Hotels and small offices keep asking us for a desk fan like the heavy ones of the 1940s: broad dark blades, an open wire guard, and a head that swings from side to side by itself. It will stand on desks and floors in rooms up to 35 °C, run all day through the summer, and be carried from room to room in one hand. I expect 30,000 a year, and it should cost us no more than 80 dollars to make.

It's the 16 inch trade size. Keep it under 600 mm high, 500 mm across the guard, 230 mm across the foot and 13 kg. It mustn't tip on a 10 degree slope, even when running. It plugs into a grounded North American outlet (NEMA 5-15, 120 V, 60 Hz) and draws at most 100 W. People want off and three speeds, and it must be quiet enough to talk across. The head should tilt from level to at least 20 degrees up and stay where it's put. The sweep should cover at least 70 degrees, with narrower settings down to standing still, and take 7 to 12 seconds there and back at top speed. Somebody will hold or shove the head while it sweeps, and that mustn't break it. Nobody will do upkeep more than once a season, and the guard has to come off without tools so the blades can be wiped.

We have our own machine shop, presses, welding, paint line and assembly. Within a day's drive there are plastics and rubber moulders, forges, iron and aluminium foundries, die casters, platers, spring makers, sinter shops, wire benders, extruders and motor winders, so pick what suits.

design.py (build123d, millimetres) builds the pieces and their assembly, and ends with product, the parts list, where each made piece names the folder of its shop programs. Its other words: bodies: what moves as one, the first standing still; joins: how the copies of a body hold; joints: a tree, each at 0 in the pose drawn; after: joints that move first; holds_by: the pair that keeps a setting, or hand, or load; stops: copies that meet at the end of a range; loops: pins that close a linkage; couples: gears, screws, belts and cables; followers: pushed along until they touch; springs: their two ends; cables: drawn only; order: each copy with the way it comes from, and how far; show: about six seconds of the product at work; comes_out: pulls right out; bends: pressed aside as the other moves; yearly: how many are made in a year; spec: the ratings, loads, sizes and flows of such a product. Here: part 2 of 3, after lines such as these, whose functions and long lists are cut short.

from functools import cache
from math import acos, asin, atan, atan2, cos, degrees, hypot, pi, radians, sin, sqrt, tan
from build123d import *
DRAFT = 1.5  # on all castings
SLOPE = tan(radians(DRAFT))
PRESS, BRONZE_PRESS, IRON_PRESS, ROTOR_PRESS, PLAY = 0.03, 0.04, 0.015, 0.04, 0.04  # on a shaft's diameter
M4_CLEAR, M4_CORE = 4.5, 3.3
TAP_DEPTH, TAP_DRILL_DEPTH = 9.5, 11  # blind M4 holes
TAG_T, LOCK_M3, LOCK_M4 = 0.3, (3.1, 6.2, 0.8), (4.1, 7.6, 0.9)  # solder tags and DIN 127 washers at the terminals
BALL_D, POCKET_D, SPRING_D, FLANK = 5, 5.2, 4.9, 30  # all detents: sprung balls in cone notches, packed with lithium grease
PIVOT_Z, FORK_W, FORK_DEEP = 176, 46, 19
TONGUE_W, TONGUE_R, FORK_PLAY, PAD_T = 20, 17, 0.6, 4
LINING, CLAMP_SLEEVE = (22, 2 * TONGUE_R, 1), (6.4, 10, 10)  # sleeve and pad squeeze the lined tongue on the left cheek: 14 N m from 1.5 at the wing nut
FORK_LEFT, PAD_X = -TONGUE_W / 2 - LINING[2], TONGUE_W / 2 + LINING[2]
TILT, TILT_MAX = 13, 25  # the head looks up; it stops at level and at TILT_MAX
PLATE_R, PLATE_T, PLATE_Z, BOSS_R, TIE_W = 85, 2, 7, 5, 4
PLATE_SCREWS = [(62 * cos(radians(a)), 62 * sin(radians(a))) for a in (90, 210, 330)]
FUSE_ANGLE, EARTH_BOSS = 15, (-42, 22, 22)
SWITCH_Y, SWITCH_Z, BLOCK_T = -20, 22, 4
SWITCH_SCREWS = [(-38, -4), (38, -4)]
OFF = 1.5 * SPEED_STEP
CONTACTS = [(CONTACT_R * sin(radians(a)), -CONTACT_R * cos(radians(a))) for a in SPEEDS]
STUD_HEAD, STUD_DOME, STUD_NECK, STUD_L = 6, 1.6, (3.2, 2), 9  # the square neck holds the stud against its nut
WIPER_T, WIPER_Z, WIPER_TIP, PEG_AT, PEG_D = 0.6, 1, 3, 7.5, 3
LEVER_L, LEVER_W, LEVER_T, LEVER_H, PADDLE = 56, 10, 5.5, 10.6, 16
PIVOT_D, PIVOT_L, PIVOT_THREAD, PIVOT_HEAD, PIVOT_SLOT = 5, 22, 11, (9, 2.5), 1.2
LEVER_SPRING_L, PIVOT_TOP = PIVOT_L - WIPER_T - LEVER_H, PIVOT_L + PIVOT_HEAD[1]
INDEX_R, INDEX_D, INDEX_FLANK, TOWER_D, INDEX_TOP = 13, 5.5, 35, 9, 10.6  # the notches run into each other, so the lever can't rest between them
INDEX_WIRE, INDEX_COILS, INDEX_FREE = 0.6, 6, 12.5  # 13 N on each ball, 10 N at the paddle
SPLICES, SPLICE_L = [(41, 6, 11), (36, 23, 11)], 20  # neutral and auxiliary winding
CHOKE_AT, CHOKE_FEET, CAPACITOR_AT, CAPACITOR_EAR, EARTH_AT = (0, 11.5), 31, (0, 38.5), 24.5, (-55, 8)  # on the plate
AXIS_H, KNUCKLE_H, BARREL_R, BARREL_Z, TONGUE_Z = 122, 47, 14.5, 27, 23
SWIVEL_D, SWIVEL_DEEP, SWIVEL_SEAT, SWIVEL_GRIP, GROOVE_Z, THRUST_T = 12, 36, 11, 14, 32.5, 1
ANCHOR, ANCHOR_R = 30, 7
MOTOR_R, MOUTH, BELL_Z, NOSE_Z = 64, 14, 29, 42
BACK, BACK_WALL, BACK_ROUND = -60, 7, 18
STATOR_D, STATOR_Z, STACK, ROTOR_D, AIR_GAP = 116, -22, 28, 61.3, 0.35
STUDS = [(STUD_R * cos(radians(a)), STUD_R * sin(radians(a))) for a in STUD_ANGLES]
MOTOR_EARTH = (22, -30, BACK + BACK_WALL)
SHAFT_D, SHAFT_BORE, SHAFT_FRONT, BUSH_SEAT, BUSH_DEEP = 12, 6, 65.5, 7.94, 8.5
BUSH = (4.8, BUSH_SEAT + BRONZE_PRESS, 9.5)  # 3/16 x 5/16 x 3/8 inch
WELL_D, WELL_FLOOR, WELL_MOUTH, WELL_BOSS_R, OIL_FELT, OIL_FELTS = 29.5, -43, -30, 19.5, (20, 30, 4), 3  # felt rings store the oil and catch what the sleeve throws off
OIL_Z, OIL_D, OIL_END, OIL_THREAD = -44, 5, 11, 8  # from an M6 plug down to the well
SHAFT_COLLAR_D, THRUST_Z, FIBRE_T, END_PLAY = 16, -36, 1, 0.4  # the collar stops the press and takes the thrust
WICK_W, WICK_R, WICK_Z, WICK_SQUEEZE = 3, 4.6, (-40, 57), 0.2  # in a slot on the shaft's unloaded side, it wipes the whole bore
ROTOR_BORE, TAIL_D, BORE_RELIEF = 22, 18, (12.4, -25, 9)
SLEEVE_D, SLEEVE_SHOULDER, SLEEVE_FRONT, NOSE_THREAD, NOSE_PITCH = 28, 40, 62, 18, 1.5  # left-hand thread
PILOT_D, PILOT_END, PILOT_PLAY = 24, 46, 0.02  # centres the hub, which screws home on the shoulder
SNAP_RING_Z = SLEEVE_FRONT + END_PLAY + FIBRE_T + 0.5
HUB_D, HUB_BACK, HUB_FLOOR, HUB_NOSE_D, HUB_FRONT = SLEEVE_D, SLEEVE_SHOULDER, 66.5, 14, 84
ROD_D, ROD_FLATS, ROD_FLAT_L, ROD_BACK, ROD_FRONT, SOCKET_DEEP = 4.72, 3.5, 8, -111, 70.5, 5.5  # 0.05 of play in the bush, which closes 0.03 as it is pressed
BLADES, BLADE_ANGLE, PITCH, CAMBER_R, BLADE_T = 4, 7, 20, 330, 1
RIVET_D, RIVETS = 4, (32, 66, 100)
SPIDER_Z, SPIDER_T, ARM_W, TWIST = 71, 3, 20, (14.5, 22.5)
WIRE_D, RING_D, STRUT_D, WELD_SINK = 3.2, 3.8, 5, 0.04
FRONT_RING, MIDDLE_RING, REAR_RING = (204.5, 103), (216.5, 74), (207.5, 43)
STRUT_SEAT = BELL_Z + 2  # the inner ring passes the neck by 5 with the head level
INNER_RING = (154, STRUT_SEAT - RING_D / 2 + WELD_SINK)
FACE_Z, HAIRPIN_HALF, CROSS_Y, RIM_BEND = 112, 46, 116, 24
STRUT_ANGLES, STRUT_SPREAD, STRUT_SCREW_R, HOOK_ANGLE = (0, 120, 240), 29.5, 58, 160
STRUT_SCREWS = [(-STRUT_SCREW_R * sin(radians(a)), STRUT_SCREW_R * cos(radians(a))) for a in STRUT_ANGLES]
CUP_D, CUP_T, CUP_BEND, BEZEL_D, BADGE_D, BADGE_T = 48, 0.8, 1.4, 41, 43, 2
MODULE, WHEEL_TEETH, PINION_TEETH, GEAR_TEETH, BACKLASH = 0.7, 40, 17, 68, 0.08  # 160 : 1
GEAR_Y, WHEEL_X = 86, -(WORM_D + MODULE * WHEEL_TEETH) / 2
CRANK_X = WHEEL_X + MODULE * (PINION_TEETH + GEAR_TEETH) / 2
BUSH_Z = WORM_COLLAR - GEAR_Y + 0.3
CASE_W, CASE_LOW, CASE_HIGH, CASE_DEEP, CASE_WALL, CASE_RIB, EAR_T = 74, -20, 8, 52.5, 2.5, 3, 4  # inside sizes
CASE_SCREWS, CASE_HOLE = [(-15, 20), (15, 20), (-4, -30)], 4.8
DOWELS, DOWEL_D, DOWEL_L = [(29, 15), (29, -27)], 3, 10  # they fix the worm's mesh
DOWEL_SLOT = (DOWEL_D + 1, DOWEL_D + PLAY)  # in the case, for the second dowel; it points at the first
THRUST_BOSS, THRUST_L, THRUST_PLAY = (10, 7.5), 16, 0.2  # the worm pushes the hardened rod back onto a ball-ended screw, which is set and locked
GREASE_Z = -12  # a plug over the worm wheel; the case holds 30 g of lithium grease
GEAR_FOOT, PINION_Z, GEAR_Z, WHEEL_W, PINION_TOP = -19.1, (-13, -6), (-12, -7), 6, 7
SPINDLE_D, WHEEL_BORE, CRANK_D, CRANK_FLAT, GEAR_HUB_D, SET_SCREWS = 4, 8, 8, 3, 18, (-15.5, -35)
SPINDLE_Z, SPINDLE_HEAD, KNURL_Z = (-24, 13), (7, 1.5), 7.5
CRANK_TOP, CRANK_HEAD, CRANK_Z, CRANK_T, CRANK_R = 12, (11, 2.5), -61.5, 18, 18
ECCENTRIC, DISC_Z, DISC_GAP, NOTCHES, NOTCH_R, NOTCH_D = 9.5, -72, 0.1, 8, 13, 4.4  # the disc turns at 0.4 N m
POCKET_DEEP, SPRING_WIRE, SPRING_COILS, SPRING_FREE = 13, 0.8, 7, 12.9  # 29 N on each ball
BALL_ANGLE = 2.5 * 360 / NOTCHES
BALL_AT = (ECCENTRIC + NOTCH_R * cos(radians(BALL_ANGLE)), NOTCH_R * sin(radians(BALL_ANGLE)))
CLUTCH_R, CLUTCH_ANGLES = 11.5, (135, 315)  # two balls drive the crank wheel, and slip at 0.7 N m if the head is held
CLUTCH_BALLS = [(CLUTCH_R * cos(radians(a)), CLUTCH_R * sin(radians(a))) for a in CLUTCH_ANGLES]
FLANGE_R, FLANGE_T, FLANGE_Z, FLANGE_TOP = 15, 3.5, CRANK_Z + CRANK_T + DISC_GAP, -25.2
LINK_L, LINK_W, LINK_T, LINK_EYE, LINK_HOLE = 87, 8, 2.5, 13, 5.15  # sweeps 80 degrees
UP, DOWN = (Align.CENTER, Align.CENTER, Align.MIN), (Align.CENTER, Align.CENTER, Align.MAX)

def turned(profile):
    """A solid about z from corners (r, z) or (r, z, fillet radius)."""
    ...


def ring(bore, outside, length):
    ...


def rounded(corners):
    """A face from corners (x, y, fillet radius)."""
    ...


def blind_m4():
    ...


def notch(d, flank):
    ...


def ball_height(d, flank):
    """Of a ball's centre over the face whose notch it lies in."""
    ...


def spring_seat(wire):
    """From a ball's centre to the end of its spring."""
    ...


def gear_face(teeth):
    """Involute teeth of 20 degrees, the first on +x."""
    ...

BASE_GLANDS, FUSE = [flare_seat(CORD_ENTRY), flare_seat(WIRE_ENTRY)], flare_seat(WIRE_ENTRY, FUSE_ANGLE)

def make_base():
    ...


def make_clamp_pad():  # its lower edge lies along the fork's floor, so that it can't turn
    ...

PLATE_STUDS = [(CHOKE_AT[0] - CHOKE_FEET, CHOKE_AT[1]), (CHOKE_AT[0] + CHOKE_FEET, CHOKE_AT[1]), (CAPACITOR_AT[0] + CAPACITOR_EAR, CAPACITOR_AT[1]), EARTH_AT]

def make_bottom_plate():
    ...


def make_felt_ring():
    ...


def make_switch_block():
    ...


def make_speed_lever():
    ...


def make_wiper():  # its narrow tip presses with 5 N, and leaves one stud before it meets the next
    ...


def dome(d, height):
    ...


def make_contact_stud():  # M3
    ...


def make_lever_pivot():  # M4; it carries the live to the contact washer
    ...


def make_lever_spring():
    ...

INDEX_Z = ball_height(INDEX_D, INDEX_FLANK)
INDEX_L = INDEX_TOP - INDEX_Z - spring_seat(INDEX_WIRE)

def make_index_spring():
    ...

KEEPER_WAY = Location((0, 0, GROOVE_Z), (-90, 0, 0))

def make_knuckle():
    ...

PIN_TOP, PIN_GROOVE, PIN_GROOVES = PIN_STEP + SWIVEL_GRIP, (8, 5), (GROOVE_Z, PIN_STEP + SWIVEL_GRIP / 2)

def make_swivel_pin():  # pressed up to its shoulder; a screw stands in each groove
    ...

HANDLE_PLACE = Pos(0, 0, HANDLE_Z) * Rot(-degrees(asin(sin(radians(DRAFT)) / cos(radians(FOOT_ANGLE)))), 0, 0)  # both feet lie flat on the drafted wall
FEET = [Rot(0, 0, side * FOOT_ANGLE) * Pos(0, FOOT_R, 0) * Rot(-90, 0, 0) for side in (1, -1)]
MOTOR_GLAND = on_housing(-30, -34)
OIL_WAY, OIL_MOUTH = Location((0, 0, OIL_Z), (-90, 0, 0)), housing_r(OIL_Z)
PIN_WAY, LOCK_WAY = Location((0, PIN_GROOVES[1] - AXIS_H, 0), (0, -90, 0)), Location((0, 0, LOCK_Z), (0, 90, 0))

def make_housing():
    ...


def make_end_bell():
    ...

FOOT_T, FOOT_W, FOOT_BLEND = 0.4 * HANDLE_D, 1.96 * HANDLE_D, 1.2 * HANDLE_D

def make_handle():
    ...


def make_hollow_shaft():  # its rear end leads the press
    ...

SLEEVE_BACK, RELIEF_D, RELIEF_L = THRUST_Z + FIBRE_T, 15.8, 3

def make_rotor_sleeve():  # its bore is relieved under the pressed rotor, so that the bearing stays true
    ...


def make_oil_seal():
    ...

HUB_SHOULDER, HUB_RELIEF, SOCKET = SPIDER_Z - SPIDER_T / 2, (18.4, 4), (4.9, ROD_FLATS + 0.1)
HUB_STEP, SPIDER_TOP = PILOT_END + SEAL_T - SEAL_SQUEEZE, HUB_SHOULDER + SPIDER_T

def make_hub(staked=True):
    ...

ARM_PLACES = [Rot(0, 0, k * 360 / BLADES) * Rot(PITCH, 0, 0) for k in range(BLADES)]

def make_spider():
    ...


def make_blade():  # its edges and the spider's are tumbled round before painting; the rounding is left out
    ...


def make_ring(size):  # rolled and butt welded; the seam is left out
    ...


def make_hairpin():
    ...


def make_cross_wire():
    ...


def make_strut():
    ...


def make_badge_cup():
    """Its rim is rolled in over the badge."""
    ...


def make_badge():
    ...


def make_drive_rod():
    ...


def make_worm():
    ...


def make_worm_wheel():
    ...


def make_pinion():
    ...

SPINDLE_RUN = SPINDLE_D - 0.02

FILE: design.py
def make_spindle():  # knurled under its head, where it is pressed into the zinc case
    (low, top), (head, high), run, tight = SPINDLE_Z, SPINDLE_HEAD, SPINDLE_RUN / 2, (SPINDLE_D + PRESS) / 2
    return turned([(0, low), (run, low), (run, KNURL_Z), (tight, KNURL_Z), (tight, top), (head / 2, top), (head / 2, top + high), (0, top + high)])


def set_screw_seat(z):
    return Location((0, -CRANK_FLAT, z), (90, 0, 0))

def make_crank_gear():
    with BuildPart() as gear:
        with BuildSketch(Plane.XY.offset(GEAR_Z[0])):
            add(gear_face(GEAR_TEETH))
        extrude(amount=GEAR_Z[1] - GEAR_Z[0])
        with Locations((0, 0, GEAR_FOOT)):
            Cylinder(GEAR_HUB_D / 2, GEAR_Z[0] - GEAR_FOOT, align=UP)
        Hole(CRANK_D / 2)
        with Locations(set_screw_seat(SET_SCREWS[0])):
            Cylinder(1.5, GEAR_HUB_D / 2, align=UP, mode=Mode.SUBTRACT)
    return gear.part


# The crank stands where the link holds the head straight ahead
REACH = hypot(ANCHOR - CRANK_X, GEAR_Y)
CRANK_ANGLE = degrees(atan2(-GEAR_Y, ANCHOR - CRANK_X) - acos((REACH**2 + (2 * ECCENTRIC) ** 2 - LINK_L**2) / (4 * REACH * ECCENTRIC)))
CRANK_LOW, CRANK_SEAT, FLAT_L = CRANK_Z + 0.5, CRANK_Z + 0.5 + CRANK_HEAD[1], 6


def make_crank_shaft():  # the crank wheel turns on it, and rests on its head
    with BuildPart() as shaft:
        with Locations((0, 0, CRANK_LOW)):
            Cylinder((CRANK_D - PLAY) / 2, CRANK_TOP - CRANK_LOW, align=UP)
            Cylinder(CRANK_HEAD[0] / 2, CRANK_HEAD[1], align=UP)
        with Locations(*map(set_screw_seat, SET_SCREWS)):
            Box(CRANK_D, FLAT_L, 1, align=UP, mode=Mode.SUBTRACT)
    return shaft.part


THROW, HEAD_ROOM = Rot(0, 0, CRANK_ANGLE), CRANK_HEAD[0] + 0.4


def make_crank_wheel():
    with BuildPart() as wheel:
        add(turned([(HEAD_ROOM / 2, CRANK_Z), (CRANK_R, CRANK_Z), (CRANK_R, CRANK_Z + CRANK_T), (CRANK_D / 2, CRANK_Z + CRANK_T), (CRANK_D / 2, CRANK_SEAT), (HEAD_ROOM / 2, CRANK_SEAT)]))
        with Locations(THROW * Location((ECCENTRIC, 0, CRANK_Z), (180, 0, 0))):
            add(blind_m4(), mode=Mode.SUBTRACT)
        with Locations(THROW * Pos(*BALL_AT, CRANK_Z), *[THROW * Pos(x, y, CRANK_Z + CRANK_T - POCKET_DEEP) for x, y in CLUTCH_BALLS]):
            Cylinder(POCKET_D / 2, POCKET_DEEP, align=UP, mode=Mode.SUBTRACT)
    return wheel.part


def flange_blank():
    with BuildPart() as flange:
        with Locations((0, 0, FLANGE_Z)):
            Cylinder(FLANGE_R, FLANGE_T, align=UP)
            Cylinder(GEAR_HUB_D / 2, FLANGE_TOP - FLANGE_Z, align=UP)
            with PolarLocations(CLUTCH_R, NOTCHES, CRANK_ANGLE + CLUTCH_ANGLES[0]):
                add(notch(NOTCH_D, FLANK), rotation=(180, 0, 0), mode=Mode.SUBTRACT)
    return flange.part


def make_clutch_flange():
    with BuildPart() as flange:
        add(flange_blank())
        Hole(CRANK_D / 2)
        with Locations(set_screw_seat(SET_SCREWS[1])):
            Cylinder(1.5, GEAR_HUB_D / 2, align=UP, mode=Mode.SUBTRACT)
    return flange.part


DISC_TOP, DISC_SEAT, DISC_BORE, DISC_RECESS = CRANK_Z - DISC_GAP, CRANK_Z - 6, 5.1, 10


def disc_blank():
    with BuildPart() as disc:
        with BuildSketch(Plane.XY.offset(DISC_Z)):
            Circle(CRANK_R)
            with PolarLocations(CRANK_R + 1, 24):
                Circle(1.8, mode=Mode.SUBTRACT)  # finger grip
            Circle(DISC_BORE / 2, mode=Mode.SUBTRACT)
        extrude(amount=DISC_TOP - DISC_Z)
        with Locations((0, 0, DISC_SEAT)):
            Cylinder(DISC_RECESS / 2, DISC_SEAT - DISC_Z, align=DOWN, mode=Mode.SUBTRACT)
        with Locations((0, 0, DISC_TOP)), PolarLocations(NOTCH_R, NOTCHES, BALL_ANGLE):
            add(notch(NOTCH_D, FLANK), mode=Mode.SUBTRACT)
    return disc.part


def make_sweep_disc():
    with BuildPart() as disc:
        add(disc_blank())
        with Locations((ECCENTRIC, 0, DISC_Z)):
            Cylinder(2, DISC_TOP - DISC_Z, align=UP, mode=Mode.SUBTRACT)  # crank pin
    return disc.part


BALL_H = ball_height(NOTCH_D, FLANK)
SPRING_L = DISC_GAP + POCKET_DEEP - BALL_H - spring_seat(SPRING_WIRE)


def make_detent_spring():  # the coils of all springs are drawn as tubes
    return ring(SPRING_D - 2 * SPRING_WIRE, SPRING_D, SPRING_L)


LINK_OUTLINE = [(x, side * y, r) for side in (-1, 1) for x, y, r in [(-LINK_EYE / 2, LINK_EYE / 2, 6), (5, LINK_EYE / 2, 4), (10, LINK_W / 2, 4), (LINK_L - 10, LINK_W / 2, 4),
                                                                     (LINK_L - 5, LINK_EYE / 2, 4), (LINK_L + LINK_EYE / 2, LINK_EYE / 2, 6)][::-side]]


def make_link():  # brass, to run on the two steel shoulders
    with BuildPart() as link:
        with BuildSketch():
            add(rounded(LINK_OUTLINE))
            with Locations((0, 0), (LINK_L, 0)):
                Circle(LINK_HOLE / 2, mode=Mode.SUBTRACT)
        extrude(amount=LINK_T)
    return link.part


def case_shell(wall):
    """The gear case's room, grown by wall; its mouth lies on z = 0."""
    with BuildPart() as shell:
        with BuildSketch():
            with Locations((0, (CASE_LOW + CASE_HIGH) / 2)):
                Rectangle(CASE_W + 2 * wall, CASE_HIGH - CASE_LOW + 2 * wall)
        extrude(amount=-CASE_DEEP - wall, taper=DRAFT)
        fillet(shell.edges().group_by(Axis.Z)[0].filter_by(Axis.Y), 20 + wall)
        level = shell.faces().filter_by(lambda f: abs(f.normal_at().Y) > 0.99)
        fillet([e for e in level.edges() if e.center().Z < -1], 3 + wall)
    return shell.part


CASE_SHAFT_Z, CASE_END = -GEAR_Y - BACK, -CASE_DEEP - THRUST_BOSS[1]
GREASE_WAY = Location((WHEEL_X, CASE_HIGH + CASE_WALL + CASE_RIB + GREASE_Z * SLOPE, GREASE_Z), (-90, 0, 0))


def case_casting():
    with BuildPart() as case:
        add(case_shell(CASE_WALL))
        with BuildSketch():
            with Locations(*[(x, (CASE_LOW + CASE_HIGH) / 2) for x in (CRANK_X, WHEEL_X)]):
                RectangleRounded(14, CASE_HIGH - CASE_LOW + 2 * (CASE_WALL + CASE_RIB), 2)
        extrude(amount=CASE_SHAFT_Z - 7, taper=DRAFT)  # ribs that carry the two shafts
        with BuildSketch():
            for x, y in CASE_SCREWS + DOWELS:
                with Locations((x, 0.8 * y)):
                    SlotCenterToCenter(0.4 * abs(y), 11, rotation=90)
        extrude(amount=-EAR_T, taper=2 * DRAFT)
        with Locations((0, 0, CASE_END)):
            Cone(THRUST_BOSS[0] / 2, THRUST_BOSS[0] / 2 + 0.3, THRUST_BOSS[1], align=UP)
        add(case_shell(0), mode=Mode.SUBTRACT)
        with Locations(*CASE_SCREWS):
            Cone(CASE_HOLE / 2, CASE_HOLE / 2 + 0.35, EAR_T, align=DOWN, mode=Mode.SUBTRACT)
    return case.part


def make_gear_case():
    with BuildPart() as case:
        add(case_casting())
        for x, d in ((CRANK_X, CRANK_D), (WHEEL_X, SPINDLE_D)):
            with Locations((x, 0, CASE_SHAFT_Z)):
                Cylinder(d / 2, 60, rotation=(90, 0, 0), mode=Mode.SUBTRACT)
        with Locations(DOWELS[0]):
            Hole(DOWEL_D / 2)
        with BuildSketch():
            with Locations(DOWELS[1]):
                SlotOverall(*DOWEL_SLOT, rotation=90)
        extrude(amount=-EAR_T, mode=Mode.SUBTRACT)
        Hole(2.5)  # M5 for the thrust screw
        with Locations(GREASE_WAY):
            Cylinder(3, 16, mode=Mode.SUBTRACT)
    return case.part


# ---- Bought parts

def socket(across, depth):
    with BuildPart() as recess:
        with BuildSketch():
            RegularPolygon(across / 2, 6, major_radius=False)
        extrude(amount=-depth)
    return recess.part


@cache
def make_pan_screw(length):  # ISO 7045 M4
    with BuildPart() as screw:
        add(turned([(0, -length), (1.5, -length), (2, 0.5 - length), (2, 0), (4, 0), (4, 3.1, 1.7), (0, 3.1)]))
        with Locations((0, 0, 3.1)):
            for turn in (0, 90):
                Box(4, 0.8, 1.8, rotation=(0, 0, turn), align=DOWN, mode=Mode.SUBTRACT)
    return screw.part


@cache
def make_socket_screw(d, length, head, high, key, shoulder=0, shoulder_d=0):
    """Cap screw, shoulder screw or (no head) set screw; the thread runs down from z = 0."""
    step = [(shoulder_d / 2, 0), (shoulder_d / 2, shoulder)] if shoulder else []
    top = [(head / 2, shoulder), (head / 2, shoulder + high, 0.5)] if head else []
    with BuildPart() as screw:
        add(turned([(0, -length), (0.4 * d, -length), (d / 2, 0.1 * d - length), (d / 2, 0), *step, *top, (0, shoulder + high)]))
        with Locations((0, 0, shoulder + high)):
            add(socket(key, 0.7 * key), mode=Mode.SUBTRACT)
    return screw.part


@cache
def make_nut(d, across, high, acorn=False):
    with BuildPart() as nut:
        with Locations((0, 0, high)):
            add(socket(across, high))
        if acorn:
            add(turned([(0, high), (3.3, high), (3.3, 8, 3.2), (0, 8)]))
        Cylinder(d / 2, 4.8, align=UP, mode=Mode.SUBTRACT)
    return nut.part


def make_wing_nut():  # DIN 315 M6
    with BuildPart() as nut:
        with BuildSketch(Plane.XZ):
            Polygon((-5, 2.8), (5, 2.8), (15, 13.8), (10.2, 15.6), (4, 7.8), (-4, 7.8), (-10.2, 15.6), (-15, 13.8), align=None)
        extrude(amount=1.2, both=True)
        Cone(6, 4.8, 7.8, align=UP)
        Hole(3)
    return nut.part


def make_stud():  # DIN 835 M4 x 55, from the end of its thread in the iron
    return turned([(0, -8), (1.5, -8), (2, -7.5), (2, 55), (0, 55)])


def make_dowel():  # ISO 2338
    with BuildPart() as dowel:
        Cylinder(DOWEL_D / 2, DOWEL_L, align=UP)
        chamfer(dowel.edges().filter_by(GeomType.CIRCLE), 0.3)
    return dowel.part


def make_thrust_screw():  # M5, with a hardened ball in its tip
    with BuildPart() as screw:
        add(make_socket_screw(5, THRUST_L - 1, 0, 0, 2.5))
        with Locations((0, 0, 1.5 - THRUST_L)):
            Sphere(1.5)
    return screw.part


def make_splice():  # closed-end crimp, its mouth on top
    return turned([(0, 0), (2.6, 0, 2), (2.6, 10), (3.8, 12), (3.8, SPLICE_L), (3.2, SPLICE_L), (3.2, 12), (0, 12)])


def make_clinch_stud():  # M4 x 10
    return turned([(0, 0), (2, 0), (2, 9.5), (1.5, 10), (0, 10)])


def make_hex_screw():  # ISO 4017 M6 x 60
    with BuildPart() as screw:
        Cylinder(3, 60, align=DOWN)
        with Locations((0, 0, 4)):
            add(socket(10, 4))
    return screw.part


def make_rivet():
    grip = BLADE_T + SPIDER_T
    with BuildPart() as rivet:
        Cylinder(RIVET_D / 2, grip, align=DOWN)
        with Locations(Location(), Location((0, 0, -grip), (180, 0, 0))):
            add(dome(7, 2.4))
    return rivet.part

def make_gland():  # M12 x 1.5
    with BuildPart() as gland:
        add(turned([(0, -8), (6, -8), (6, 5.5), (8.4, 5.5), (8.4, 22, 4), (0, 22)]))
        with Locations((0, 0, 3.5)):
            add(socket(15, 3.5))
        Hole(3.1)
    return gland.part


def make_snap_ring():  # DIN 7993 A12
    with BuildPart() as snap:
        Torus(SHAFT_D / 2, 0.5, major_angle=331, align=None)
    return snap.part


def make_wick():  # its rear end is bent down against the felt rings
    (back, front), face, foot = WICK_Z, SHAFT_D / 2 + WICK_SQUEEZE, OIL_FELT[0] / 2 + WICK_SQUEEZE
    with BuildPart() as wick:
        with BuildSketch(Plane.YZ):
            Polygon((-WICK_R, back), (-WICK_R, front), (-face, front), (-face, back + face - WICK_R), (-foot, back + face - WICK_R), (-foot, back), align=None)
        extrude(amount=WICK_W / 2, both=True)
    return wick.part


def make_stator():  # a plain ring: the slots and the coils in them are left out
    with BuildPart() as stator:
        add(ring(ROTOR_D + 2 * AIR_GAP, STATOR_D - PLAY, STACK))
        with Locations(*STUDS):
            Hole(2.5)
    return stator.part


WINDING_TAGS = [Rot(0, 0, a) * Pos(44, 0, -8) * Rot(0, 90, 0) for a in (-42, -30, -18)]  # main, auxiliary, common


def make_winding(tags):
    with BuildPart() as coils:
        add(turned([(32, 0), (32, -14, 5), (44, -14, 5), (44, 0)]))
        if tags:
            with Locations(*WINDING_TAGS):
                Cylinder(1, 6)
    return coils.part


def make_rotor():
    return turned([(ROTOR_BORE / 2, 0), (20, 0), (20, -5), (29, -5), (29, 0), (ROTOR_D / 2, 0), (ROTOR_D / 2, STACK), (29, STACK), (29, STACK + 5), (20, STACK + 5),
                   (20, STACK), (ROTOR_BORE / 2, STACK)])


CHOKE_TAGS, CAPACITOR_LEADS = [(x, 14.5, 37) for x in (8, 0, -8)], [(x, 0, 26) for x in (-12, 12)]


def make_choke():  # EI 48 x 20 core in a strap
    with BuildPart() as choke:
        Box(50, 20, 41, align=UP)
        Box(2 * CHOKE_FEET + 10, 10, 2.5, align=UP)
        with BuildSketch(Plane.XY.offset(20.5)):
            RectangleRounded(31, 35, 6)
        extrude(amount=11.5, both=True)
        with Locations(*CHOKE_TAGS):
            Box(3, 0.8, 5, align=DOWN)
        with GridLocations(2 * CHOKE_FEET, 0, 2, 1):
            Hole(M4_CLEAR / 2)
    return choke.part


def make_capacitor():  # its two flying leads are among the cables
    with BuildPart() as capacitor:
        Box(37, 15, 26, align=UP)
        fillet(capacitor.edges().filter_by(Axis.Y), 1)
        with Locations((CAPACITOR_EAR - 1.5, 0)):
            Box(13, 12, 2.5, align=UP)
        with Locations((CAPACITOR_EAR, 0)):
            Hole(2.15)
    return capacitor.part


SOLDER_TAGS = {3: (3.2, 5.5, 3, 1.4, 10.5), 4: (4.3, 7, 3.5, 1.6, 12.25)}  # hole, ring, tail's width, eye, hole to eye


@cache
def make_solder_tag(d):
    hole, outside, wide, eye, reach = SOLDER_TAGS[d]
    with BuildPart() as tag:
        with BuildSketch():
            Circle(outside / 2)
            Circle(hole / 2, mode=Mode.SUBTRACT)
            with Locations((reach, 0)):
                Circle(wide / 2)
                Rectangle(reach - hole / 2, wide, align=(Align.MAX, Align.CENTER))
                Circle(eye / 2, mode=Mode.SUBTRACT)
        extrude(amount=TAG_T)
    return tag.part


FUSE_TAGS = [(0, 0, -33), (4, 0, -30)]


def make_fuse_holder():  # M12 x 1, with its cap and fuse
    with BuildPart() as holder:
        add(turned([(0, -26), (5, -26), (5, -10), (6, -10), (6, 0), (7.5, 0), (7.5, 2.5), (5.5, 2.5), (5.5, 6, 1), (0, 6)]))
        with Locations((0, 0, 6)):
            Box(8, 1.2, 1.5, align=DOWN, mode=Mode.SUBTRACT)
        with Locations(*FUSE_TAGS):
            Box(0.5, 2.8, 8, align=UP)
    return holder.part


PLUG_W, PLUG_L, CORD_D = 22, 46, 6.2


def make_plug():  # NEMA 5-15P
    with BuildPart() as plug:
        for z, wide in ((0, PLUG_W), (6, PLUG_W), (26, 13)):
            with BuildSketch(Plane.XY.offset(z)):
                RectangleRounded(wide, wide, 0.3 * wide)
        loft(ruled=True)
        Cylinder(4, PLUG_L, align=UP)
        for k in range(5):
            with Locations((0, 0, 29 + 4 * k)):
                Cylinder(5.5 - 0.3 * k, 2)  # bend relief
    return plug.part


def make_plug_pins():  # NEMA 5-15P: blades 6.35 x 1.52 at 12.7 centres
    with BuildPart() as pins:
        with Locations((-6.35, 5.2), (6.35, 5.2)):
            Box(1.52, 6.35, 17.5, align=DOWN)
        with Locations((0, -6.7)):
            Cylinder(2.38, 20.6, align=DOWN)  # earth
    return pins.part


# ---- Places

FLIP = Rot(180, 0, 0)
KNUCKLE = Pos(0, 0, PIVOT_Z) * Rot(-TILT, 0, 0)
KEEPER = KNUCKLE * KEEPER_WAY  # its screw is set just clear of the groove's root, and locked
GEARS = KNUCKLE * Pos(0, 0, AXIS_H)
MOTOR = GEARS * Rot(90, 0, 0)
ROTOR = MOTOR * Rot(0, 0, BLADE_ANGLE)
SPIDER = ROTOR * Pos(0, 0, SPIDER_Z)
BLADE_PLACES = [SPIDER * place * Pos(0, 0, SPIDER_T / 2) for place in ARM_PLACES]
WHEEL, CRANK = GEARS * Pos(WHEEL_X, GEAR_Y) * Rot(0, 0, 180), GEARS * Pos(CRANK_X, GEAR_Y)
DISC = CRANK * THROW * Pos(ECCENTRIC, 0)
CRANK_PIN, ANCHOR_PIN = DISC * Pos(ECCENTRIC, 0, DISC_Z), KNUCKLE * Pos(ANCHOR, 0, KNUCKLE_H)
LINK_ANGLE = degrees(atan2(GEAR_Y + 2 * ECCENTRIC * sin(radians(CRANK_ANGLE)), CRANK_X - ANCHOR + 2 * ECCENTRIC * cos(radians(CRANK_ANGLE))))
SWITCH = Pos(0, SWITCH_Y, SWITCH_Z)
LEVER = SWITCH * Rot(0, 0, OFF) * Pos(0, 0, WIPER_Z)
CRANK_BALLS = [CRANK * THROW * Pos(*BALL_AT, DISC_TOP + BALL_H), *[CRANK * THROW * Pos(x, y, FLANGE_Z - BALL_H) * FLIP for x, y in CLUTCH_BALLS]]  # z points to the spring
LEVER_BALLS = [LEVER * Pos(side * INDEX_R, 0, INDEX_Z - WIPER_Z) for side in (1, -1)]
CASE = MOTOR * Pos(0, 0, BACK)
CLAMP = Location((0, 0, PIVOT_Z), (0, 90, 0))
CHOKE, CAPACITOR = Pos(*CHOKE_AT, PLATE_Z), Pos(*CAPACITOR_AT, PLATE_Z)
TERMINALS = [SWITCH * Pos(x, y, -BLOCK_T) * FLIP * Rot(0, 0, -90) for x, y in CONTACTS[1:]]  # high, medium, low
LIVE = SWITCH * Pos(0, 0, -BLOCK_T) * FLIP
EARTHS = [Pos(*EARTH_AT, PLATE_Z) * Rot(0, 0, 90), Pos(EARTH_BOSS) * FLIP * Rot(0, 0, 90), MOTOR * Pos(MOTOR_EARTH) * Rot(0, 0, 90)]  # plate, base and motor, on bare metal
LOCKED = [*[Pos(x, y, PLATE_Z + 2.5) for x, y in PLATE_STUDS[:3]], *[place * Pos(0, 0, TAG_T) for place in (*EARTHS, LIVE)]]
STATOR = MOTOR * Pos(0, 0, STATOR_Z)
PLUG = Plane((-134, 219, PLUG_W / 2), x_dir=(0, 0, 1), z_dir=(1, 0, 0)).location
GLANDS = [*BASE_GLANDS, MOTOR * MOTOR_GLAND]
QUARTERS = [MOTOR * Rot(0, 0, a) for a in range(45, 360, 90)]

if __name__ == "__main__":
    stud, hairpin, cross_wire, strut, blade, rivet, gland = make_contact_stud(), make_hairpin(), make_cross_wire(), make_strut(), make_blade(), make_rivet(), make_gland()
    screw, link_screw, set_screw = make_pan_screw(10), make_socket_screw(4, 8, 9, 4, 2.5, 3, 5), make_socket_screw(3, 6, 0, 0, 1.5)
    fibre, strut_washer, plug_screw = ring(SHAFT_D + 0.1, 16, FIBRE_T), ring(4.3, 12, 1.6), make_socket_screw(6, 6, 0, 0, 3)
    assembly = Compound(children=[
        Location() * make_base(),  # Base-1
        Location() * make_felt_ring(),  # Felt ring-1
        Pos(0, 0, PLATE_Z - PLATE_T) * make_bottom_plate(),  # Bottom plate-1
        *[Pos(x, y, PLATE_Z - PLATE_T) * FLIP * screw for x, y in PLATE_SCREWS],  # Plate screw
        CHOKE * make_choke(),  # Choke-1
        CAPACITOR * make_capacitor(),  # Capacitor-1
        *[Pos(x, y, PLATE_Z - PLATE_T) * make_clinch_stud() for x, y in PLATE_STUDS],  # Plate stud
        *[place * make_solder_tag(4) for place in (*EARTHS, LIVE)],  # Large tag
        *[place * ring(*LOCK_M4) for place in LOCKED],  # Lock washer
        *[place * Pos(0, 0, LOCK_M4[2]) * make_nut(4, 7, 3.2) for place in LOCKED[:4]],  # Plate nut
        *[place * Pos(0, 0, LOCK_M4[2]) * make_pan_screw(8) for place in LOCKED[4:6]],  # Earth screw
        FUSE * make_fuse_holder(),  # Fuse holder-1
        SWITCH * make_switch_block(),  # Switch block-1
        *[SWITCH * Pos(x, y, -BLOCK_T) * FLIP * screw for x, y in SWITCH_SCREWS],  # Switch screw
        *[SWITCH * Pos(*at) * stud for at in CONTACTS],  # Contact stud
        *[place * make_solder_tag(3) for place in TERMINALS],  # Small tag
        *[place * Pos(0, 0, TAG_T) * ring(*LOCK_M3) for place in TERMINALS],  # Terminal washer
        *[place * Pos(0, 0, TAG_T + LOCK_M3[2]) * make_nut(3, 5.5, 2.4) for place in TERMINALS],  # Terminal nut
        SWITCH * Pos(*CONTACTS[0], -BLOCK_T) * FLIP * make_nut(3, 5.5, 2.4),  # Terminal nut-4
        SWITCH * ring(4.3, 12, WIPER_Z),  # Contact washer-1
        LEVER * make_wiper(),  # Wiper-1
        LEVER * Pos(0, 0, WIPER_T) * make_speed_lever(),  # Speed lever-1
        LEVER * Pos(0, 0, WIPER_T + LEVER_H) * make_lever_spring(),  # Lever spring-1
        LEVER * make_lever_pivot(),  # Lever pivot-1
        *[place * Pos(0, 0, spring_seat(INDEX_WIRE)) * make_index_spring() for place in LEVER_BALLS],  # Index spring
        LOCKED[6] * Pos(0, 0, LOCK_M4[2]) * make_nut(4, 7, 3.2),  # Pivot nut-1
        *[Pos(at) * make_splice() for at in SPLICES],  # Splice
        *[place * gland for place in GLANDS],  # Cable gland
        PLUG * make_plug(),  # Plug-1
        PLUG * make_plug_pins(),  # Plug pins-1
        KNUCKLE * make_knuckle(),  # Knuckle-1
        CLAMP * Pos(0, 0, -FORK_W / 2) * FLIP * make_hex_screw(),  # Tilt screw-1
        *[CLAMP * Pos(0, 0, x) * ring(*LINING) for x in (FORK_LEFT, TONGUE_W / 2)],  # Friction washer
        CLAMP * Pos(0, 0, PAD_X) * Rot(0, 0, 90) * make_clamp_pad(),  # Clamp pad-1
        CLAMP * Pos(0, 0, PAD_X + PAD_T) * ring(*CLAMP_SLEEVE),  # Clamp sleeve-1
        CLAMP * Pos(0, 0, PAD_X + PAD_T + CLAMP_SLEEVE[2]) * ring(6.4, 12, 1.6),  # Tilt washer-1
        CLAMP * Pos(0, 0, PAD_X + PAD_T + CLAMP_SLEEVE[2] + 1.6) * make_wing_nut(),  # Wing nut-1
        KEEPER * Pos(0, 0, PIN_GROOVE[0] / 2 + 0.6 + 16) * make_socket_screw(4, 16, 0, 0, 2),  # Swivel screw-1
        KEEPER * Pos(0, 0, BARREL_R) * make_nut(4, 7, 3.2),  # Swivel nut-1
        KNUCKLE * Pos(0, 0, KNUCKLE_H) * ring(SWIVEL_D + 0.1, 22, THRUST_T),  # Thrust washer-1
        KNUCKLE * make_swivel_pin(),  # Swivel pin-1
        MOTOR * make_housing(),  # Housing-1
        MOTOR * PIN_WAY * Pos(0, 0, PIN_GROOVE[0] / 2 + 10) * make_socket_screw(4, 10, 0, 0, 2),  # Pin screw-1
        MOTOR * make_hollow_shaft(),  # Hollow shaft-1
        MOTOR * Pos(0, 0, BUSH_Z) * ring(*BUSH),  # Rod bush-1
        MOTOR * make_wick(),  # Wick-1
        *[MOTOR * Pos(0, 0, WELL_FLOOR + k * OIL_FELT[2]) * ring(*OIL_FELT) for k in range(OIL_FELTS)],  # Oil felt
        *[place * plug_screw for place in (MOTOR * OIL_WAY * Pos(0, 0, OIL_MOUTH - 0.3), CASE * GREASE_WAY * Pos(0, 0, 0.5))],  # Oil plug
        STATOR * make_stator(),  # Stator-1
        STATOR * make_winding(True),  # Rear coils-1
        STATOR * Pos(0, 0, STACK) * FLIP * make_winding(False),  # Front coils-1
        STATOR * make_rotor(),  # Rotor-1
        MOTOR * make_rotor_sleeve(),  # Rotor sleeve-1
        *[MOTOR * Pos(0, 0, z) * fibre for z in (THRUST_Z, SLEEVE_FRONT + END_PLAY)],  # Fibre washer
        MOTOR * Pos(0, 0, SNAP_RING_Z) * make_snap_ring(),  # Snap ring-1
        *[STATOR * Pos(x, y) * make_stud() for x, y in STUDS],  # Motor stud
        MOTOR * make_end_bell(),  # End bell-1
        *[MOTOR * Pos(x, y, BELL_Z) * make_nut(4, 7, 3.2, True) for x, y in STUDS],  # Acorn nut
        MOTOR * HANDLE_PLACE * make_handle(),  # Handle-1
        *[MOTOR * HANDLE_PLACE * foot * Pos(0, 0, FOOT_T) * screw for foot in FEET],  # Handle screw
        MOTOR * Pos(0, 0, PILOT_END) * make_oil_seal(),  # Oil seal-1
        ROTOR * make_hub(),  # Hub-1
        SPIDER * make_spider(),  # Spider-1
        *[place * blade for place in BLADE_PLACES],  # Blade
        *[place * Pos(x, 0, BLADE_T) * rivet for place in BLADE_PLACES for x in RIVETS],  # Rivet
        ROTOR * make_drive_rod(),  # Drive rod-1
        MOTOR * Location((0, 0, -GEAR_Y), (0, 0, 180)) * make_worm(),  # Worm-1
        CASE * make_gear_case(),  # Gear case-1
        *[CASE * Pos(x, y, -EAR_T) * FLIP * screw for x, y in CASE_SCREWS],  # Case screw
        *[CASE * Pos(x, y, -EAR_T) * make_dowel() for x, y in DOWELS],  # Dowel
        MOTOR * Pos(0, 0, ROD_BACK - THRUST_PLAY - THRUST_L) * FLIP * make_thrust_screw(),  # Thrust screw-1
        CASE * Pos(0, 0, CASE_END) * FLIP * make_nut(5, 8, 4.7),  # Thrust nut-1
        WHEEL * make_spindle(),  # Spindle-1
        WHEEL * make_pinion(),  # Pinion-1
        WHEEL * make_worm_wheel(),  # Worm wheel-1
        CRANK * make_crank_gear(),  # Crank gear-1
        CRANK * make_crank_shaft(),  # Crank shaft-1
        CRANK * make_crank_wheel(),  # Crank wheel-1
        CRANK * make_clutch_flange(),  # Clutch flange-1
        *[CRANK * set_screw_seat(z) * Pos(0, 0, 6) * set_screw for z in SET_SCREWS],  # Set screw
        *[place * Pos(0, 0, spring_seat(SPRING_WIRE)) * make_detent_spring() for place in CRANK_BALLS],  # Detent spring
        *[place * Sphere(BALL_D / 2) for place in CRANK_BALLS + LEVER_BALLS],  # Detent ball
        DISC * make_sweep_disc(),  # Sweep disc-1
        DISC * Pos(0, 0, CRANK_Z) * FLIP * make_socket_screw(4, 8, 9, 4, 2.5, 6, 5),  # Disc pivot-1
        ANCHOR_PIN * Rot(0, 0, LINK_ANGLE) * Pos(0, 0, 0.25) * make_link(),  # Link-1
        *[place * link_screw for place in (CRANK_PIN * FLIP, ANCHOR_PIN)],  # Link screw
        *[MOTOR * Rot(0, 0, a) * strut for a in STRUT_ANGLES],  # Strut

        *[MOTOR * Pos(x, y, STRUT_SEAT + STRUT_D) * strut_washer for x, y in STRUT_SCREWS],  # Strut washer
        *[MOTOR * Pos(x, y, STRUT_SEAT + STRUT_D + 1.6) * make_pan_screw(12) for x, y in STRUT_SCREWS],  # Strut screw
        MOTOR * Pos(0, 0, INNER_RING[1]) * make_ring(INNER_RING),  # Inner ring-1
        MOTOR * Pos(0, 0, REAR_RING[1]) * make_ring(REAR_RING),  # Rear ring-1
        MOTOR * Pos(0, 0, MIDDLE_RING[1]) * make_ring(MIDDLE_RING),  # Middle ring-1
        MOTOR * Pos(0, 0, FRONT_RING[1]) * make_ring(FRONT_RING),  # Front ring-1
        *[place * hairpin for place in QUARTERS],  # Hairpin
        *[place * cross_wire for place in QUARTERS],  # Cross wire
        MOTOR * Pos(0, 0, FACE_Z + WIRE_D / 2 - WELD_SINK) * make_badge_cup(),  # Badge cup-1
        MOTOR * Pos(0, 0, FACE_Z + WIRE_D / 2 - WELD_SINK + CUP_T) * make_badge(),  # Badge-1
    ])


def at(place, x=0, y=0, z=0):
    return list((place * Pos(x, y, z)).position)


def way(place, x=0, y=0, z=1):
    return list((place * Pos(x, y, z)).position - place.position)


def copies(name, count, first=1):
    return [f"{name}-{k}" for k in range(first, first + count)]


def one(*names):
    return [f"{name}-1" for name in names]


def put(names, direction=None, travel=40, **more):
    return {"put": [names] if isinstance(names, str) else names, **({"from": direction, "travel": travel} if direction else {}), **more}


def made(name, material, finish, **more):
    return name, {"folder": name.lower().replace(" ", "_"), "material": material, "finish": finish, **more}


def bought(name, part, finish="blackened steel", **more):
    return name, {"bought": part, "finish": finish, **more}


def thread(male, d, pitch, start, end, *places):
    return [{"male": male, "d": d, "pitch": pitch, "from": at(place, z=start), "to": at(place, z=end)} for place in places or [Location()]]


def lead(colour, *points, mains=False, motor=None):
    """A core in the base, soldered at its ends. It may come out of the cord, or run on to the motor inside the head wire."""
    return {"d": 2, "finish": f"{colour} plastic", "through": [*CORD * mains, *[["base", p] for p in points], *([*HEAD_WIRE, ["head", motor]] if motor else [])]}


FRONT, REAR, ABOVE, BELOW = way(MOTOR), way(MOTOR, z=-1), way(GEARS), way(GEARS, z=-1)
OVER, UNDER, LEFT, RIGHT = [0, 0, 1], [0, 0, -1], [-1, 0, 0], [1, 0, 0]
IRON, STEEL, SHEET, BLACK, WIRE = "cast iron", "mild steel S235", "steel DC01", "#141416 paint", "#2b2524 paint"
DRAWN_STEEL = SPIDER_STEEL = "structural steel S355"
RIM_RINGS, FACE_WIRES = one("Front ring", "Middle ring", "Rear ring"), copies("Hairpin", 4) + copies("Cross wire", 4)
STATOR_NAME, PLUG_NAME = "wound fan motor stator 120 V 85 W, 6 poles, 116 x 28, taped coils, with thermal protector", "moulded mains plug, NEMA 5-15P, 125 V 10 A, on an 18 AWG three-core cord"
HIGH, MEDIUM, LOW = [at(place, SOLDER_TAGS[3][-1], 0, TAG_T) for place in TERMINALS]
(NEUTRAL, OVER_NEUTRAL), (SPLICE, OVER_SPLICE) = [[at(Pos(place), z=z) for z in (12, SPLICE_L + 3)] for place in SPLICES]
PLATE_EARTH, BASE_EARTH, HEAD_EARTH, LIVE_END = [at(place, SOLDER_TAGS[4][-1], 0, TAG_T) for place in (*EARTHS, LIVE)]
CORD_END, WIRE_END, MOTOR_END = [at(place, z=-9) for place in GLANDS]
FUSE_IN, FUSE_OUT, FEED = *[at(FUSE, *tag) for tag in FUSE_TAGS], at(CHOKE, *CHOKE_TAGS[0])
MAIN, AUXILIARY, COMMON = [at(STATOR * tag, z=3) for tag in WINDING_TAGS]
HEAD_WIRE = [["base", WIRE_END, way(GLANDS[1])], ["base", at(GLANDS[1], z=26), way(GLANDS[1])], ["base", [91, 95, 117]], ["knuckle", at(KNUCKLE, 128, 69, 27)],
             ["head", at(GLANDS[2], z=26), way(GLANDS[2], z=-1)], ["head", MOTOR_END, way(GLANDS[2], z=-1)]]
COIL = [(58, 104, 16), (44, 156, 4), (5, 188, 4), (-16, 194, 10), (-39, 182, 4), (-71, 183, 4), (-84, 206, 4), (-67, 248, 4), (-34, 256, 4), (-12, 238, 4), (-9, 205, 4), (-31, 158, 4),
        (-62, 127, 4), (-93, 118, 4), (-122, 127, 4), (-138, 152, 4), (-128, 186, 4), (-94, 210, 4), (-58, 238, 10), (-16, 224, 10), (-20, 163, 10), (-61, 115, 4), (-97, 98, 4),
        (-130, 102, 4), (-152, 123, 4), (-162, 158, 4), (-148, 194, 4), (-112, 201, 10), (-66, 203, 11), (-44, 211, 14), (-60, 219, 13)]
CORD = [["base", at(PLUG, z=PLUG_L), way(PLUG)], *[["base", p] for p in reversed(COIL)], ["base", at(GLANDS[0], z=26), way(GLANDS[0], z=-1)], ["base", CORD_END, way(GLANDS[0], z=-1)]]
BALLS = [  # place, the body that guides it, the notched piece, its spring, the spring's wire and length
    *[(place, "crank wheel", notched, f"Detent spring-{k}", SPRING_WIRE, SPRING_L) for k, (place, notched) in enumerate(zip(CRANK_BALLS, one("Sweep disc", "Clutch flange", "Clutch flange")), 1)],
    *[(place, "lever", "Switch block-1", f"Index spring-{k}", INDEX_WIRE, INDEX_L) for k, place in enumerate(LEVER_BALLS, 1)]]
RUNS = [(1, 1100, 3), (2, 900, 1.5), (3, 700, 1.5)]  # notch, rpm, seconds

product = {
    "name": "Oscillating desk fan, 16 inch",
    "yearly": 30000,
    "pieces": dict([
        made("Base", IRON, BLACK, threads=thread(False, 6, 1, -FORK_W / 2, FORK_LEFT, CLAMP)),
        made("Knuckle", IRON, BLACK, threads=thread(False, 4, 0.7, BARREL_R, SWIVEL_D / 2, KEEPER_WAY)),
        made("Housing", IRON, BLACK, threads=thread(False, 4, 0.7, 0, -TAP_DEPTH, *[Pos(x, y, STATOR_Z) for x, y in STUDS]) + thread(False, 6, 1, OIL_MOUTH, OIL_MOUTH - OIL_THREAD, OIL_WAY)),
        made("End bell", IRON, BLACK),
        made("Felt ring", "felt", "black felt"), made("Bottom plate", SHEET, "zinc steel"), made("Clamp pad", STEEL, "blackened steel"),
        made("Switch block", "bakelite", "black plastic"), made("Speed lever", "bakelite", "#2a2a30 plastic"),
        made("Wiper", "phosphor bronze", "bronze", flexible=True), made("Contact stud", "brass C260", "brass", threads=thread(True, 3, 0.5, -STUD_NECK[1] - 1, -STUD_L)),
        made("Lever pivot", "brass C260", "brass", threads=thread(True, 4, 0.7, -1, -PIVOT_THREAD)), made("Lever spring", "spring steel", "steel"), made("Index spring", "spring steel", "steel"),
        made("Swivel pin", "steel C45", "steel"), made("Hollow shaft", "steel C45", "steel"), made("Handle", DRAWN_STEEL, BLACK),
        made("Rotor sleeve", IRON, "cast iron", threads=thread(True, NOSE_THREAD, NOSE_PITCH, PILOT_END + RELIEF_L, SLEEVE_FRONT)),  # this thread and the hub's are left-handed
        made("Hub", STEEL, "blackened steel", set=True, threads=thread(False, NOSE_THREAD, NOSE_PITCH, HUB_STEP, HUB_FLOOR - HUB_RELIEF[1])),
        made("Oil seal", "leather", "brown leather"), made("Spider", SPIDER_STEEL, BLACK), made("Blade", SHEET, "#1e1e20 paint"),
        made("Drive rod", "steel C45", "steel"), made("Worm", "steel C45", "steel"), made("Worm wheel", "phosphor bronze", "bronze"),
        made("Pinion", "phosphor bronze", "bronze"), made("Crank shaft", "bolt steel 23MnB4", "steel"), made("Crank gear", "sintered steel", "steel"),
        *[made(name, "sintered steel", "blackened steel") for name in ("Crank wheel", "Clutch flange", "Sweep disc")],
        made("Detent spring", "spring steel", "steel"), made("Link", "brass C260", BLACK), made("Gear case", "zinc", BLACK), made("Spindle", "case-hardening steel 16MnCr5", "steel"),
        *[made(name, DRAWN_STEEL, WIRE) for name in ("Front ring", "Middle ring", "Rear ring", "Inner ring", "Hairpin", "Cross wire", "Strut")],
        made("Badge cup", "stainless steel 304", "stainless steel", set=True), made("Badge", "aluminium 5052-H32", "#2f6f9a paint"),
        # The tilt screw and all screws, studs and nuts on the head and the link go in with thread lock, the two plugs with a nylon patch
        *[bought(f"{name} screw", "ISO7045 M4x10") for name in ("Plate", "Switch", "Handle", "Case")],
        bought("Swivel screw", "ISO4026 M4x16"), bought("Swivel nut", "ISO4032 M4"), bought("Plate stud", "STUD M4x10", "zinc steel"), bought("Plate nut", "ISO4032 M4", "zinc steel"),
        bought("Earth screw", "ISO7045 M4x8", "zinc steel"), bought("Strut screw", "ISO7045 M4x12"), bought("Set screw", "ISO4026 M3x6"),
        bought("Tilt screw", "ISO4017 M6x60"), bought("Tilt washer", "ISO7089 M6"), bought("Wing nut", "DIN315 M6"),
        bought("Motor stud", "stud DIN 835 M4 x 55, 8.8", "zinc steel", material="steel 8.8", threads=thread(True, 4, 0.7, 0, -8) + thread(True, 4, 0.7, 41, 55)),
        bought("Acorn nut", "DIN1587 M4"), bought("Rivet", "RIVET 4x4", "#1e1e20 paint"),
        bought("Terminal nut", "ISO4032 M3", "brass", material="brass"), bought("Pivot nut", "ISO4032 M4", "brass", material="brass"),
        bought("Contact washer", "large washer ISO7093 M4, 12 x 1, brass", "brass", material="brass"),
        bought("Terminal washer", "spring lock washer M3, DIN 127 B, 3.1 x 6.2 x 0.8", "zinc steel", material="zinc steel"),
        bought("Lock washer", "spring lock washer M4, DIN 127 B, 4.1 x 7.6 x 0.9", "zinc steel", material="zinc steel"),
        bought("Small tag", "solder tag M3, straight", "tinned", material="brass, tinned"), bought("Large tag", "solder tag M4, straight", "tinned", material="brass, tinned"),
        bought("Detent ball", "BALL 5", "steel"), bought("Cable gland", "GLAND M12", "black plastic"),
        bought("Disc pivot", "shoulder screw 5 x 6, M4, 12.9", material="alloy steel 12.9", threads=thread(True, 4, 0.7, -2, -8)),
        bought("Link screw", "shoulder screw 5 x 3, M4, 12.9", material="alloy steel 12.9", threads=thread(True, 4, 0.7, -2, -8)),
        bought("Strut washer", "heavy washer DIN 7349 M4, 12 x 1.6", material="steel"),
        bought("Rod bush", "oil-filled sintered bronze bush 3/16 x 5/16 x 3/8 inch", "bronze", material="sintered bronze"),
        bought("Clamp sleeve", "steel spacer sleeve 6.4 x 10 x 10", material="steel"),
        bought("Friction washer", "friction washer of brake lining, 22 x 34 x 1, friction 0.4", "#3a3632 plastic", material="phenolic friction lining"),
        bought("Pin screw", "ISO4026 M4x10"), bought("Dowel", "ISO2338 3x10", "steel"), bought("Thrust nut", "ISO4032 M5"),
        bought("Thrust screw", "ball-ended thrust screw M5 x 16, headless, hardened ball", material="alloy steel 12.9", threads=thread(True, 5, 0.8, 0, 1 - THRUST_L)),
        bought("Splice", "insulated closed-end crimp splice, 300 V, for 1 to 2.5 mm2", "white plastic", material="tinned copper in nylon", grams=0.6),
        bought("Oil felt", "felt ring DIN 5419, 20 x 30 x 4, soaked in SAE 20 oil", "white felt", material="felt"),
        bought("Oil plug", "ISO4026 M6x6"), bought("Wick", "flat felt wick 3 x 1.6, cut to length", "white felt", material="felt"),
        bought("Thrust washer", "bronze thrust washer 12 x 22 x 1", "bronze", material="bronze"),
        bought("Fibre washer", "fibre thrust washer 12 x 16 x 1", "brown plastic", material="phenolic laminate"),
        bought("Snap ring", "round wire snap ring DIN 7993 A12, on a shaft 12, wire 1", material="spring steel", flexible=True),
        bought("Stator", STATOR_NAME, "steel", material="silicon steel", grams=1450),
        *[bought(f"{end} coils", STATOR_NAME, "copper", material="enamelled copper", grams=220) for end in ("Rear", "Front")],
        bought("Rotor", "squirrel cage rotor core 61 x 28, bore 22 H7", "steel", material="silicon steel and aluminium", grams=540),
        bought("Choke", "tapped fan speed choke 120 V 0.8 A, 45 VA, class B, EI 48 x 20", "steel", material="steel and copper", grams=330),
        bought("Capacitor", "motor run capacitor CBB61, 3 uF 450 V, 105 C, case 37 x 15 x 26", "black plastic", material="pbt filled with film and resin", grams=20),
        bought("Fuse holder", "panel fuse holder 5 x 20, M12 x 1, 250 V, with fuse T 1.25 A", "black plastic", material="pbt and brass", grams=7, threads=thread(True, 12, 1, 0, -10)),
        bought("Plug", PLUG_NAME, "#2e2e2b plastic", material="pvc", grams=20), bought("Plug pins", PLUG_NAME, "brass", material="brass", grams=7),
    ]),
    "bodies": {
        "base": ["Base-1"],
        "lever": one("Speed lever", "Wiper") + copies("Index spring", 2),
        "wing nut": ["Wing nut-1"],
        "knuckle": [*one("Knuckle", "Swivel screw", "Swivel nut", "Thrust washer"), *copies("Friction washer", 2), "Link screw-2"],
        "head": [*one("Housing", "Swivel pin", "Hollow shaft", "Rod bush", "Stator", "Rear coils", "Front coils", "Snap ring", "End bell", "Handle", "Gear case", "Spindle", "Inner ring", "Badge cup", "Badge"),
                 *copies("Fibre washer", 2), *copies("Motor stud", 4), *copies("Acorn nut", 4), *copies("Handle screw", 2), *copies("Case screw", 3), "Cable gland-3",
                 *copies("Strut", 3), *copies("Strut washer", 3), *copies("Strut screw", 3), *one("Wick", "Pin screw", "Thrust screw", "Thrust nut"),
                 *copies("Oil plug", 2), *copies("Oil felt", OIL_FELTS), *copies("Dowel", 2), "Large tag-3", "Lock washer-6", "Earth screw-2", *RIM_RINGS, *FACE_WIRES],
        "rotor": [*one("Rotor sleeve", "Rotor", "Oil seal", "Hub", "Spider", "Drive rod", "Worm"), *copies("Blade", 4), *copies("Rivet", 12)],
        "worm wheel": one("Pinion", "Worm wheel"),
        "crank": one("Crank shaft", "Crank gear", "Clutch flange") + copies("Set screw", 2),
        "crank wheel": one("Crank wheel", "Disc pivot") + copies("Detent spring", 3),
        **{f"ball {k}": [f"Detent ball-{k}"] for k, _ in enumerate(BALLS, 1)},
        "sweep disc": one("Sweep disc", "Link screw"),
        "link": ["Link-1"],
    },
    "joins": [
        *[[*one(a, b), "press"] for a, b in (("Swivel pin", "Housing"), ("Hollow shaft", "Housing"), ("Rotor", "Rotor sleeve"), ("Worm", "Drive rod"),
                                            ("Worm wheel", "Pinion"), ("Spindle", "Gear case"), ("Rod bush", "Hollow shaft"))],
        ["Felt ring-1", "Base-1", "glue"], ["Badge-1", "Badge cup-1", "crimp"], ["Snap ring-1", "Hollow shaft-1", "snap"],
        *[[name, "Housing-1", "press"] for name in copies("Dowel", 2) + copies("Oil felt", OIL_FELTS)],
        *[[name, "Bottom plate-1", "press"] for name in copies("Plate stud", 4)], *[[name, "Knuckle-1", "glue"] for name in copies("Friction washer", 2)],
        ["Hub-1", "Spider-1", "stake"],
        *[[wire, hoop, "weld"] for wire in FACE_WIRES for hoop in RIM_RINGS],  # all welds are resistance welds
        *[[f"Hairpin-{k}", other, "weld"] for k in range(1, 5) for other in (f"Cross wire-{k}", "Badge cup-1")],
        *[[name, hoop, how] for name in copies("Strut", 3) for hoop, how in (("Inner ring-1", "weld"), ("Rear ring-1", "snap"))],
    ],
    "joints": [
        {"name": "speed", "type": "hinge", "on": "base", "moves": "lever", "at": at(LEVER), "axis": OVER, "range": [-2 * OFF, 0], "holds_by": ["Detent ball-4", "Switch block-1"]},
        {"name": "clamp", "type": "screw", "on": "base", "moves": "wing nut", "at": at(CLAMP), "axis": RIGHT, "pitch": 1, "range": [0, 12 * 360], "comes_out": True},
        {"name": "tilt", "type": "hinge", "on": "base", "moves": "knuckle", "at": at(KNUCKLE), "axis": LEFT, "range": [-TILT, TILT_MAX - TILT], "after": {"clamp": 180},
         "holds_by": one("Friction washer", "Base")},
        {"name": "swivel", "type": "hinge", "on": "knuckle", "moves": "head", "at": at(KNUCKLE, z=KNUCKLE_H), "axis": ABOVE},
        {"name": "spin", "type": "hinge", "on": "head", "moves": "rotor", "at": at(MOTOR), "axis": REAR},
        {"name": "wheel", "type": "hinge", "on": "head", "moves": "worm wheel", "at": at(WHEEL), "axis": ABOVE},
        {"name": "crank", "type": "hinge", "on": "head", "moves": "crank", "at": at(CRANK), "axis": ABOVE},
        {"name": "clutch", "type": "hinge", "on": "crank", "moves": "crank wheel", "at": at(CRANK, z=CRANK_SEAT), "axis": ABOVE, "holds_by": ["Detent ball-2", "Clutch flange-1"]},
        {"name": "sweep", "type": "hinge", "on": "crank wheel", "moves": "sweep disc", "at": at(DISC, z=DISC_SEAT), "axis": ABOVE, "holds_by": one("Detent ball", "Sweep disc")},
        *[{"name": f"detent {k}", "type": "slide", "on": body, "moves": f"ball {k}", "at": at(place), "axis": way(place), "range": [0, BALL_D / 2 - (INDEX_Z if body == "lever" else BALL_H)]}
          for k, (place, body, *_) in enumerate(BALLS, 1)],
        {"name": "link", "type": "hinge", "on": "sweep disc", "moves": "link", "at": at(CRANK_PIN, z=-1.5), "axis": ABOVE},
    ],
    "stops": [*[{"joint": "speed", "at": end, "between": one("Speed lever", "Switch block")} for end in (-2 * OFF, 0)],
              *[{"joint": "tilt", "at": end, "between": one("Knuckle", "Base")} for end in (-TILT, TILT_MAX - TILT)]],
    "loops": [{"between": ["link", "knuckle"], "at": at(ANCHOR_PIN, z=1.5), "axis": ABOVE}],
    "couples": [{"follows": "wheel", "drive": "spin", "ratio": -1 / WHEEL_TEETH, "between": one("Worm wheel", "Worm")},
                {"follows": "crank", "drive": "wheel", "ratio": -PINION_TEETH / GEAR_TEETH, "between": one("Crank gear", "Pinion")}],
    "followers": [{"joint": f"detent {k}", "between": [f"Detent ball-{k}", notched], "toward": -1} for k, (_, _, notched, *_) in enumerate(BALLS, 1)],
    "springs": [*[{"copy": spring, "from": [body, at(place, z=spring_seat(wire) + length)], "to": [f"ball {k}", at(place, z=spring_seat(wire))]}
                  for k, (place, body, _, spring, wire, length) in enumerate(BALLS, 1)],
                {"copy": "Lever spring-1", "from": ["base", at(LEVER, z=PIVOT_L)], "to": ["lever", at(LEVER, z=PIVOT_L - LEVER_SPRING_L)]}],
    "bends": [["Wiper-1", name] for name in copies("Contact stud", 4)],
